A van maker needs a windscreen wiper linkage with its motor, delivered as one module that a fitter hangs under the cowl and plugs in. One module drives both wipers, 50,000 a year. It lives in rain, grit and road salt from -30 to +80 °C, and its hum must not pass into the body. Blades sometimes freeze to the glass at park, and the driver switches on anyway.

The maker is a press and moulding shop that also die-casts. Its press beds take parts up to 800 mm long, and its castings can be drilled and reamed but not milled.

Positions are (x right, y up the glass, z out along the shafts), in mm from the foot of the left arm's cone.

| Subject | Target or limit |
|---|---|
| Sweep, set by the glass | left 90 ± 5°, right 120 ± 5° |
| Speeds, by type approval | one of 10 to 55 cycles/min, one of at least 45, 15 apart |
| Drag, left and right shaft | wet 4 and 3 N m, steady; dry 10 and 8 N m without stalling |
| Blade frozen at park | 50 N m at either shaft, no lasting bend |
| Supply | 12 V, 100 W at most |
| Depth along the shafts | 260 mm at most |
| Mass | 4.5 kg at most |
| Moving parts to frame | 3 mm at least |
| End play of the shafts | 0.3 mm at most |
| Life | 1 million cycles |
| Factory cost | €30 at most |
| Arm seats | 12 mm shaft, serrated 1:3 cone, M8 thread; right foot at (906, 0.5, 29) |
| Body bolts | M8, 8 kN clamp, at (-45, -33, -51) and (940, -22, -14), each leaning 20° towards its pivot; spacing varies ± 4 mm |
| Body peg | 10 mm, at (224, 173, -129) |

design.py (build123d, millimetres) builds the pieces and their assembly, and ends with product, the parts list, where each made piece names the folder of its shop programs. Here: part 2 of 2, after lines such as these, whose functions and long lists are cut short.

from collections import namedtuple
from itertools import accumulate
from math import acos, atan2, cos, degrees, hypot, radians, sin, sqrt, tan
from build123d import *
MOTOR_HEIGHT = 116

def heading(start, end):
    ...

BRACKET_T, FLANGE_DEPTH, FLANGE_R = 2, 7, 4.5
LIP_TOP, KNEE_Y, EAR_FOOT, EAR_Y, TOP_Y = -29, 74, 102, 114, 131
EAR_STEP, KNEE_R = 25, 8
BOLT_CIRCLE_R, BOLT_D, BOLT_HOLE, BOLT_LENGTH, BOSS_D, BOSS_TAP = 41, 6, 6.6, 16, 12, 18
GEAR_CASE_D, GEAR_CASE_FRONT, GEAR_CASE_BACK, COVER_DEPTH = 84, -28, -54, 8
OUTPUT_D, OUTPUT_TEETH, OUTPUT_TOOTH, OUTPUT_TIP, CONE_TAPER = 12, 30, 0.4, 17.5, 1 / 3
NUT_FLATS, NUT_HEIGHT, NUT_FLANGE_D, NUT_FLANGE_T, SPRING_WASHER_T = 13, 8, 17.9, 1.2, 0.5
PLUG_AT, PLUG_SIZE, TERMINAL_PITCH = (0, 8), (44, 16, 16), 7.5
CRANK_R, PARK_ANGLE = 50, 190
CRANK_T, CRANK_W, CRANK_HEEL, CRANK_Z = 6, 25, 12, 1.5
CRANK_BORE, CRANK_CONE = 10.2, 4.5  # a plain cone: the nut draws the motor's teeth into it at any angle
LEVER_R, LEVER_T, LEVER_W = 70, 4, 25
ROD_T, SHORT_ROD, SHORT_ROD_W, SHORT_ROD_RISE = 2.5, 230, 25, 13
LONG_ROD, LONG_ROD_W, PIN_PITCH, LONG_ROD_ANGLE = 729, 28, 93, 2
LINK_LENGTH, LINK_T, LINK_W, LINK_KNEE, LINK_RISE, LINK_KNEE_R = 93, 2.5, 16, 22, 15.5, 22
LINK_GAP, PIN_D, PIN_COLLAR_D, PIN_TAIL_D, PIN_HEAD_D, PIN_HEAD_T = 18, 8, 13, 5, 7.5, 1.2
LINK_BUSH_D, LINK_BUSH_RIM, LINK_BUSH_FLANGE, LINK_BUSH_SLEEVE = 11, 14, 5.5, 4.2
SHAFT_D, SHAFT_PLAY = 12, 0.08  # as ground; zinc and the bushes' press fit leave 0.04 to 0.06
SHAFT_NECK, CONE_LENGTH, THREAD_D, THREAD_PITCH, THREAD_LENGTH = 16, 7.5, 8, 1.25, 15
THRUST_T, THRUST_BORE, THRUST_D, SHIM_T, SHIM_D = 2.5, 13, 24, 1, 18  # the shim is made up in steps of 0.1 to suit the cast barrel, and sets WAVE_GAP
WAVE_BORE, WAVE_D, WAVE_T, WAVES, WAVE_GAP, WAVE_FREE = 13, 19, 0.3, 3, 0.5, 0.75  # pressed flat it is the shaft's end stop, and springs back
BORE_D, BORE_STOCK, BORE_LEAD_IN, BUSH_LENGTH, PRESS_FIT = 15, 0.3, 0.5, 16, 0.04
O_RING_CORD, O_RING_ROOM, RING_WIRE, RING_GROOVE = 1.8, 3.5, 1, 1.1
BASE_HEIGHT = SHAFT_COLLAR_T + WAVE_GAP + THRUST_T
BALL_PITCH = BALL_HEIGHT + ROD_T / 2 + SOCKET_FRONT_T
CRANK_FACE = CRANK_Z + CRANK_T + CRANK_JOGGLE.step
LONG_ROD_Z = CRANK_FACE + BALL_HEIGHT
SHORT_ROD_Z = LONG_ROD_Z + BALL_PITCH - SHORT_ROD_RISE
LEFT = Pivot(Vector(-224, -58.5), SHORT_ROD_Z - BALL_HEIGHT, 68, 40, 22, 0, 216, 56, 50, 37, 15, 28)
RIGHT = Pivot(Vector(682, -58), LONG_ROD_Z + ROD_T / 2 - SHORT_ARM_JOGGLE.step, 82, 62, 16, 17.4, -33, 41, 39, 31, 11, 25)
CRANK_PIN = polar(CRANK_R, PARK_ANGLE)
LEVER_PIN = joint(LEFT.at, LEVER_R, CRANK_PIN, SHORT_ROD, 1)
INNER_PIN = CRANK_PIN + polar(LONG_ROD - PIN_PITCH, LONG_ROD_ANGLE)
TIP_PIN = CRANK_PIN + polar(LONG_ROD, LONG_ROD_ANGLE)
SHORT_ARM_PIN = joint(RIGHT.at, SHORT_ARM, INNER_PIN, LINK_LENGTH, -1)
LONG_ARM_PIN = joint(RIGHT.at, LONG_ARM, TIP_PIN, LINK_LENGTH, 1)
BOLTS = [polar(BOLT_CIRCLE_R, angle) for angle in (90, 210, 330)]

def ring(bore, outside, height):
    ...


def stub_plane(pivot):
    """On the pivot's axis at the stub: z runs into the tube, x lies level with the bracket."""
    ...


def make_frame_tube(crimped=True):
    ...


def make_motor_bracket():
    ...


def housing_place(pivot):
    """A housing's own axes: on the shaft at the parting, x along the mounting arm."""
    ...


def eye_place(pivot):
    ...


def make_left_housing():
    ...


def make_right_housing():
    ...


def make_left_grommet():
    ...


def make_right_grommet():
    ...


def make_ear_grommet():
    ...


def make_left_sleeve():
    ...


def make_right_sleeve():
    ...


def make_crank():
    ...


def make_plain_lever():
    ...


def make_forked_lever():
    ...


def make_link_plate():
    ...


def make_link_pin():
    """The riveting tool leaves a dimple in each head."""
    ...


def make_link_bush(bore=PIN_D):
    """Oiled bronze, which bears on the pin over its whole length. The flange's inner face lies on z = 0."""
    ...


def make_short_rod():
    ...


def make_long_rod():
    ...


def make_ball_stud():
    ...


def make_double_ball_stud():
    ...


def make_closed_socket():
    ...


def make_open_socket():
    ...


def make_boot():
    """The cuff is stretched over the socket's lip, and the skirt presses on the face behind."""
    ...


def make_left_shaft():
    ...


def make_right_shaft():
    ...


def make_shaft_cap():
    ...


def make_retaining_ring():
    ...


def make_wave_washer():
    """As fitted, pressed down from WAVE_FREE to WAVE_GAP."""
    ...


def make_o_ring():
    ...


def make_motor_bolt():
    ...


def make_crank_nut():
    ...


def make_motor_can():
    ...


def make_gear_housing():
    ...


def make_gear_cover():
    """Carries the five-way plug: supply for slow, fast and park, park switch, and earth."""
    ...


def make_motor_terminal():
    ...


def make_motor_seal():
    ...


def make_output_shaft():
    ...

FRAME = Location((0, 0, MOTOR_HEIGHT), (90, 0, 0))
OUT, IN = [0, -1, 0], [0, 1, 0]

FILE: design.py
def place(at, z, turn=0, flipped=False):
    return FRAME * Location((at.X, at.Y, z), (0, 0, turn)) * Rot(X=180 * flipped)


def point(at, z):
    return [at.X, -z, at.Y + MOTOR_HEIGHT]


if __name__ == "__main__":
    MOTOR, PIVOTS = Vector(0, 0), (LEFT, RIGHT)
    rod_front, rod_rear = LONG_ROD_Z + ROD_T / 2, LONG_ROD_Z - ROD_T / 2
    first_z, second_z = rod_front + LINK_BUSH_FLANGE, rod_rear - LINK_BUSH_FLANGE
    first_angle, second_angle = heading(INNER_PIN, SHORT_ARM_PIN), heading(LONG_ARM_PIN, TIP_PIN)
    outer_ball_z, short_angle = LONG_ROD_Z + BALL_PITCH, heading(LEVER_PIN, CRANK_PIN)
    base = lambda pivot, z: place(pivot.at, pivot.lever_face + BASE_HEIGHT + z)
    top = lambda pivot, z: base(pivot, pivot.barrel + z)
    eye = lambda pivot: FRAME * housing_place(pivot) * eye_place(pivot)
    link_plate, link_pin, link_bush, socket, boot = make_link_plate(), make_link_pin(), make_link_bush(), make_closed_socket(), make_boot()
    bush = ring(SHAFT_D, BORE_D + PRESS_FIT, BUSH_LENGTH)

    assembly = Compound(children=[
        FRAME * make_frame_tube(),  # Frame tube-1
        FRAME * make_motor_bracket(),  # Motor bracket-1
        FRAME * housing_place(LEFT) * make_left_housing(),  # Left housing-1
        FRAME * housing_place(RIGHT) * make_right_housing(),  # Right housing-1
        eye(LEFT) * make_left_grommet(),  # Left grommet-1
        eye(RIGHT) * make_right_grommet(),  # Right grommet-1
        place(Vector(0, EAR_Y), -EAR_STEP - BRACKET_T / 2) * make_ear_grommet(),  # Ear grommet-1
        eye(LEFT) * make_left_sleeve(),  # Left sleeve-1
        eye(RIGHT) * make_right_sleeve(),  # Right sleeve-1
        FRAME * make_gear_housing(),  # Gear housing-1
        FRAME * make_motor_can(),  # Motor can-1
        FRAME * make_gear_cover(),  # Gear cover-1
        FRAME * make_motor_seal(),  # Motor seal-1
        *[place(Vector(PLUG_AT) + (k * TERMINAL_PITCH, 0), GEAR_CASE_BACK - COVER_DEPTH) * make_motor_terminal() for k in range(-2, 3)],  # Motor terminal
        place(MOTOR, 0, PARK_ANGLE) * make_output_shaft(),  # Output shaft-1
        *[place(bolt, 0) * ring(6.4, 12, SPRING_WASHER_T) for bolt in BOLTS],  # Spring washer
        *[place(bolt, SPRING_WASHER_T) * make_motor_bolt() for bolt in BOLTS],  # Motor bolt
        place(MOTOR, CRANK_Z, PARK_ANGLE) * make_crank(),  # Crank-1
        place(MOTOR, CRANK_Z + CRANK_T) * make_crank_nut(),  # Crank nut-1
        place(CRANK_PIN, CRANK_FACE) * make_double_ball_stud(),  # Double ball stud-1
        place(LEVER_PIN, SHORT_ROD_Z, short_angle) * make_short_rod(),  # Short rod-1
        place(CRANK_PIN, LONG_ROD_Z, LONG_ROD_ANGLE) * make_long_rod(),  # Long rod-1
        place(LEVER_PIN, SHORT_ROD_Z, short_angle) * socket,  # Closed socket-1
        place(CRANK_PIN, outer_ball_z, short_angle) * socket,  # Closed socket-2
        place(CRANK_PIN, LONG_ROD_Z, LONG_ROD_ANGLE) * make_open_socket(),  # Open socket-1
        place(LEVER_PIN, SHORT_ROD_Z) * boot,  # Boot-1
        place(CRANK_PIN, outer_ball_z) * boot,  # Boot-2
        place(CRANK_PIN, LONG_ROD_Z) * boot,  # Boot-3
        place(LEFT.at, LEFT.lever_face - LEVER_T, heading(LEFT.at, LEVER_PIN)) * make_plain_lever(),  # Plain lever-1
        place(LEVER_PIN, LEFT.lever_face) * make_ball_stud(),  # Ball stud-1
        place(RIGHT.at, RIGHT.lever_face - LEVER_T, heading(RIGHT.at, SHORT_ARM_PIN)) * make_forked_lever(),  # Forked lever-1
        *[place(INNER_PIN, z, first_angle) * link_plate for z in (first_z + LINK_T / 2, first_z - LINK_GAP - LINK_T / 2)],  # Link plate
        *[place(LONG_ARM_PIN, z, second_angle) * link_plate for z in (second_z - LINK_T / 2, second_z + LINK_GAP + LINK_T / 2)],  # Link plate
        *[place(pin, first_z, flipped=True) * link_pin for pin in (INNER_PIN, SHORT_ARM_PIN)],  # Link pin
        *[place(pin, second_z) * link_pin for pin in (TIP_PIN, LONG_ARM_PIN)],  # Link pin
        *[place(pin, rod_front, flipped=True) * link_bush for pin in (INNER_PIN, SHORT_ARM_PIN)],  # Link bush
        *[place(pin, rod_rear) * link_bush for pin in (TIP_PIN, LONG_ARM_PIN)],  # Link bush
        place(LEFT.at, LEFT.lever_face) * make_left_shaft(),  # Left shaft-1
        place(RIGHT.at, RIGHT.lever_face) * make_right_shaft(),  # Right shaft-1
        *[base(pivot, -THRUST_T - WAVE_GAP) * make_wave_washer() for pivot in PIVOTS],  # Wave washer
        *[base(pivot, -THRUST_T) * ring(THRUST_BORE, THRUST_D, THRUST_T) for pivot in PIVOTS],  # Thrust washer
        *[base(pivot, 0) * bush for pivot in PIVOTS],  # Pivot bush
        *[top(pivot, -O_RING_ROOM - BUSH_LENGTH) * bush for pivot in PIVOTS],  # Pivot bush
        *[top(pivot, -O_RING_ROOM / 2) * make_o_ring() for pivot in PIVOTS],  # O-ring
        *[top(pivot, 0) * ring(SHAFT_D + 0.1, SHIM_D, SHIM_T) for pivot in PIVOTS],  # Shim washer
        *[top(pivot, SHIM_T + RING_WIRE / 2) * make_retaining_ring() for pivot in PIVOTS],  # Retaining ring
        *[top(pivot, SHIM_T) * make_shaft_cap() for pivot in PIVOTS],  # Shaft cap
    ])

    def made(name, material, finish, **more):
        return {name: {"folder": name.lower().replace(" ", "_"), "material": material, "finish": finish, **more}}

    def thread(male, d, pitch, at, start, end):
        return {"male": male, "d": d, "pitch": pitch, "from": [at.X, at.Y, start], "to": [at.X, at.Y, end]}

    def put(*copies, way=OUT, travel=30):
        return {"put": list(copies), "from": way, "travel": travel}

    GEARMOTOR = "wiper gearmotor 12 V 80 W input, 45 and 65 rpm at 5 N m, 25 N m at stall, worm drive, with park switch and thermal breaker"
    MOTOR_COPIES = ["Gear housing-1", "Motor can-1", "Gear cover-1", "Motor seal-1", "Output shaft-1", *[f"Motor terminal-{k}" for k in range(1, 6)]]
    ZINC, STUD_STEEL, LEVER_STEEL = "zinc steel", "bolt steel 23MnB4", "structural steel S355"

    product = {
        "name": "Windscreen wiper linkage with gearmotor",
        "yearly": 50000,
        "pieces": {
            **made("Frame tube", "mild steel S235", ZINC, set=True),
            **made("Motor bracket", "mild steel S235", ZINC),
            **made("Left housing", "aluminium A380", "aluminium"),
            **made("Right housing", "aluminium A380", "aluminium"),
            **made("Left grommet", "rubber EPDM", "black rubber"),
            **made("Right grommet", "rubber EPDM", "black rubber"),
            **made("Ear grommet", "rubber EPDM", "black rubber"),
            **made("Left sleeve", "cold-heading steel C10C", ZINC),
            **made("Right sleeve", "cold-heading steel C10C", ZINC),
            **made("Crank", LEVER_STEEL, ZINC),
            **made("Double ball stud", STUD_STEEL, ZINC, set=True),
            **made("Ball stud", STUD_STEEL, ZINC, set=True),
            **made("Short rod", "mild steel S235", ZINC),
            **made("Long rod", LEVER_STEEL, ZINC),
            **made("Closed socket", "acetal (POM)", "black plastic"),
            **made("Open socket", "acetal (POM)", "black plastic"),
            **made("Boot", "rubber CR", "black rubber"),
            **made("Plain lever", LEVER_STEEL, ZINC),
            **made("Forked lever", LEVER_STEEL, ZINC),
            **made("Link plate", "mild steel S235", ZINC),
            **made("Link pin", "cold-heading steel C10C", ZINC, set=True),
            **made("Link bush", "sintered bronze", "bronze"),
            **made("Left shaft", STUD_STEEL, ZINC, set=True),
            **made("Right shaft", STUD_STEEL, ZINC, set=True),
            **made("Shaft cap", "rubber EPDM", "black rubber"),
            "Gear housing": {"bought": GEARMOTOR, "finish": "aluminium", "material": "aluminium A380", "grams": 450,
                             "threads": [thread(False, BOLT_D, 1, bolt, -BRACKET_T, -BRACKET_T - BOSS_TAP) for bolt in BOLTS]},
            "Motor can": {"bought": GEARMOTOR, "finish": "black paint", "material": "steel DC01", "grams": 850},
            "Gear cover": {"bought": GEARMOTOR, "finish": "black plastic", "material": "PBT-GF30", "grams": 50},
            "Motor seal": {"bought": GEARMOTOR, "finish": "black plastic", "material": "PA6", "grams": 5},
            "Motor terminal": {"bought": GEARMOTOR, "finish": "brass", "material": "brass C260"},
            "Output shaft": {"bought": GEARMOTOR, "finish": "steel", "material": "steel C45", "grams": 45,
                             "threads": [thread(True, THREAD_D, THREAD_PITCH, MOTOR, CRANK_Z + CRANK_CONE, OUTPUT_TIP)]},
            "Motor bolt": {"bought": f"ISO4017 M{BOLT_D}x{BOLT_LENGTH}", "finish": ZINC},  # bought with a thread-locking coat
            "Spring washer": {"bought": f"DIN137 M{BOLT_D}", "finish": ZINC},  # as pressed flat under its bolt

            "Crank nut": {"bought": "serrated flange lock nut DIN 6923 M8, class 8", "finish": ZINC, "material": STUD_STEEL,
                          "threads": [thread(False, THREAD_D, THREAD_PITCH, MOTOR, 0, NUT_HEIGHT)]},
            "Wave washer": {"bought": f"wave spring washer for bearing preload {WAVE_BORE} x {WAVE_D} x {WAVE_T}, free height {WAVE_FREE}, 50 N at {WAVE_GAP}",
                            "finish": "stainless steel", "material": "stainless spring steel 301"},
            "Thrust washer": {"bought": f"brass washer BS 4320 form A M12, {THRUST_BORE} x {THRUST_D} x {THRUST_T}", "finish": "brass", "material": "brass C260"},
            "Pivot bush": {"bought": "oiled sintered bronze bush ISO 2795 12 x 15 x 16", "finish": "bronze", "material": "sintered bronze"},  # pressed in on a sizing pin, to 12 H7
            "O-ring": {"bought": f"ORING 11.8x{O_RING_CORD}", "material": "rubber NBR"},
            "Shim washer": {"bought": "shim washer DIN 988 12 x 18 x 1", "finish": "stainless steel", "material": "stainless steel 304"},
            "Retaining ring": {"bought": "round wire circlip DIN 7993 A12", "finish": "stainless steel", "material": "stainless spring steel 301", "flexible": True},
        },
        "bodies": {
            "frame": ["Frame tube-1"],
            "crank": ["Output shaft-1", "Crank-1", "Crank nut-1", "Double ball stud-1"],
            "short rod": ["Short rod-1", "Closed socket-1", "Closed socket-2", "Boot-1", "Boot-2"],
            "left wiper": ["Left shaft-1", "Plain lever-1", "Ball stud-1", "Retaining ring-1", "Shaft cap-1"],
            "long rod": ["Long rod-1", "Open socket-1", "Boot-3", "Link bush-1", "Link bush-3"],
            "inner link": ["Link plate-1", "Link plate-2", "Link pin-1", "Link pin-2"],
            "tip link": ["Link plate-3", "Link plate-4", "Link pin-3", "Link pin-4"],
            "right wiper": ["Right shaft-1", "Forked lever-1", "Link bush-2", "Link bush-4", "Retaining ring-2", "Shaft cap-2"],
        },
        "joins": [
            ["Motor bracket-1", "Frame tube-1", "weld"],  # four TIG plug welds; their holes are drawn unfilled
            *[["Frame tube-1", f"{side} housing-1", "crimp"] for side in ("Left", "Right")],
            *[[f"{side} grommet-1", f"{side} housing-1", "snap"] for side in ("Left", "Right")],
            *[[f"{side} sleeve-1", f"{side} grommet-1", "press"] for side in ("Left", "Right")],
            ["Ear grommet-1", "Motor bracket-1", "snap"],
            *[[f"Pivot bush-{k}", f"{side} housing-1", "press"] for k, side in enumerate(("Left", "Right") * 2, 1)],
            ["Double ball stud-1", "Crank-1", "stake"], ["Ball stud-1", "Plain lever-1", "stake"],
            ["Left shaft-1", "Plain lever-1", "stake"], ["Right shaft-1", "Forked lever-1", "stake"],
            ["Closed socket-1", "Short rod-1", "overmould"], ["Closed socket-2", "Short rod-1", "overmould"], ["Open socket-1", "Long rod-1", "overmould"],
            # Boots and caps are stretched on
            ["Boot-1", "Closed socket-1", "press"], ["Boot-2", "Closed socket-2", "press"], ["Boot-3", "Open socket-1", "press"],
            *[[f"Link bush-{k}", host, "press"] for k, host in enumerate(("Long rod-1", "Forked lever-1") * 2, 1)],
            *[[f"Link pin-{pin}", f"Link plate-{plate}", "stake"] for pair in ((1, 2), (3, 4)) for pin in pair for plate in pair],
            *[[f"Retaining ring-{k}", f"{side} shaft-1", "snap"] for k, side in enumerate(("Left", "Right"), 1)],
            *[[f"Shaft cap-{k}", f"{side} shaft-1", "press"] for k, side in enumerate(("Left", "Right"), 1)],
        ],
        "joints": [
            {"name": "crank", "type": "hinge", "on": "frame", "moves": "crank", "at": point(MOTOR, 0), "axis": OUT, "holds_by": ["Gear housing-1", "Output shaft-1"]},
            {"name": "left wiper", "type": "hinge", "on": "frame", "moves": "left wiper", "at": point(LEFT.at, LEFT.stub_z), "axis": OUT},
            {"name": "right wiper", "type": "hinge", "on": "frame", "moves": "right wiper", "at": point(RIGHT.at, RIGHT.stub_z), "axis": OUT},
            # A ball joint: the rod can also roll a few degrees against its boots
            {"name": "short rod", "type": "hinge", "on": "crank", "moves": "short rod", "at": point(CRANK_PIN, outer_ball_z), "axis": OUT},
            {"name": "inner link", "type": "hinge", "on": "right wiper", "moves": "inner link", "at": point(SHORT_ARM_PIN, LONG_ROD_Z), "axis": OUT},
            {"name": "tip link", "type": "hinge", "on": "right wiper", "moves": "tip link", "at": point(LONG_ARM_PIN, LONG_ROD_Z), "axis": OUT},
            {"name": "long rod", "type": "hinge", "on": "inner link", "moves": "long rod", "at": point(INNER_PIN, LONG_ROD_Z), "axis": OUT},
        ],

        "loops": [
            {"type": "ball", "between": ["short rod", "left wiper"], "at": point(LEVER_PIN, SHORT_ROD_Z), "axis": OUT},
            {"type": "ball", "between": ["long rod", "crank"], "at": point(CRANK_PIN, LONG_ROD_Z), "axis": OUT},
            {"between": ["tip link", "long rod"], "at": point(TIP_PIN, LONG_ROD_Z), "axis": OUT},
        ],
        "order": [
            put("Frame tube-1"), put("Motor bracket-1"),
            *[step for k, side, pivot in ((1, "Left", LEFT), (2, "Right", RIGHT)) for step in (
                {"group": f"{side} bearing", "steps": [put(f"{side} housing-1"), put(f"Pivot bush-{k}", way=IN), put(f"Pivot bush-{k + 2}")]},
                put(f"@{side} bearing", way=[-stub_plane(pivot).z_dir.X, stub_plane(pivot).z_dir.Z, -stub_plane(pivot).z_dir.Y], travel=50))],
            {"group": "left lever", "steps": [put("Plain lever-1"), put("Ball stud-1"), put("Left shaft-1"), put("Wave washer-1", travel=130), put("Thrust washer-1", travel=130)]},
            put("@left lever", way=IN, travel=130),
            # Rod, links and forked lever are riveted flat on the bench
            {"group": "long rod", "steps": [put("Long rod-1"), put("Open socket-1"), put("Link bush-1"), put("Link bush-3", way=IN)]},
            {"group": "right lever", "steps": [put("Forked lever-1"), put("Right shaft-1"), put("Link bush-2"), put("Link bush-4", way=IN)]},
            {"group": "crank", "steps": [put("Crank-1"), put("Double ball stud-1")]},
            {"group": "crossed links", "steps": [
                put("@long rod"), put("Link pin-1", way=IN), put("Link pin-3"), put("Link plate-3", way=IN), put("Link plate-2", way=IN), put("Link pin-2"),
                put("@right lever"), put("Link pin-4"), put("Link plate-1"), put("Link plate-4"),
                put("Boot-3", way=IN), put("@crank", way=IN, travel=40), put("Wave washer-2", travel=150), put("Thrust washer-2", travel=150)]},
            # The shaft goes in with the rod swung up over the bracket
            {**put("@crossed links", way=IN, travel=150), "turn": {"at": point(RIGHT.at, 0), "axis": OUT, "angle": -19}},
            *[put(f"{name}-1", f"{name}-2", travel=60) for name in ("O-ring", "Shim washer", "Retaining ring", "Shaft cap")],
            # The motor's cone enters the crank from behind; until its nut is tight, the crank turns by hand to uncover the bolts
            put(*MOTOR_COPIES, way=IN, travel=60), *[put(*[f"{name}-{k}" for k in (1, 2, 3)]) for name in ("Spring washer", "Motor bolt")], put("Crank nut-1"),
            {"group": "short rod", "steps": [put("Short rod-1"), put("Closed socket-1", "Closed socket-2"), put("Boot-1", "Boot-2", way=IN)]},
            put("@short rod"),
            *[put(f"{side} {name}-1", way=list(Plane(eye(pivot)).z_dir)) for name in ("grommet", "sleeve") for side, pivot in (("Left", LEFT), ("Right", RIGHT))],
            put("Ear grommet-1"),
        ],
        "show": [{"move": {"crank": 1440}, "seconds": 6, "steady": True}],
        "stands": False,  # the vehicle holds both sleeves by M8 bolts and the ear grommet by a peg, in three planes
        "part_of": "van windscreen wiper system",
        "spec": {
            "size": [1030, None, None], "grams": 3880, "volts": 12, "watts": 80,
            "mates": [["Left shaft-1", "M8"], ["Right shaft-1", "M8"]],
            "work": [
                # Wet glass, against the motor's running torque
                {"drive": "crank", "by": "motor", "out": "left wiper", "travel": 90, "newtons": 4000, "rated": 5000},
                {"drive": "crank", "by": "motor", "out": "right wiper", "travel": 118, "newtons": 3000, "rated": 5000},
                # Dry glass, for a few slow strokes, against its stall torque
                {"drive": "crank", "by": "motor", "out": "left wiper", "travel": 90, "newtons": 10000, "rated": 25000},
                {"drive": "crank", "by": "motor", "out": "right wiper", "travel": 118, "newtons": 8000, "rated": 25000}],
            "loads": [{"joint": "crank", "newton_metres": 25}, {"joint": "left wiper", "newton_metres": 50}, {"joint": "right wiper", "newton_metres": 50}],
        },
    }
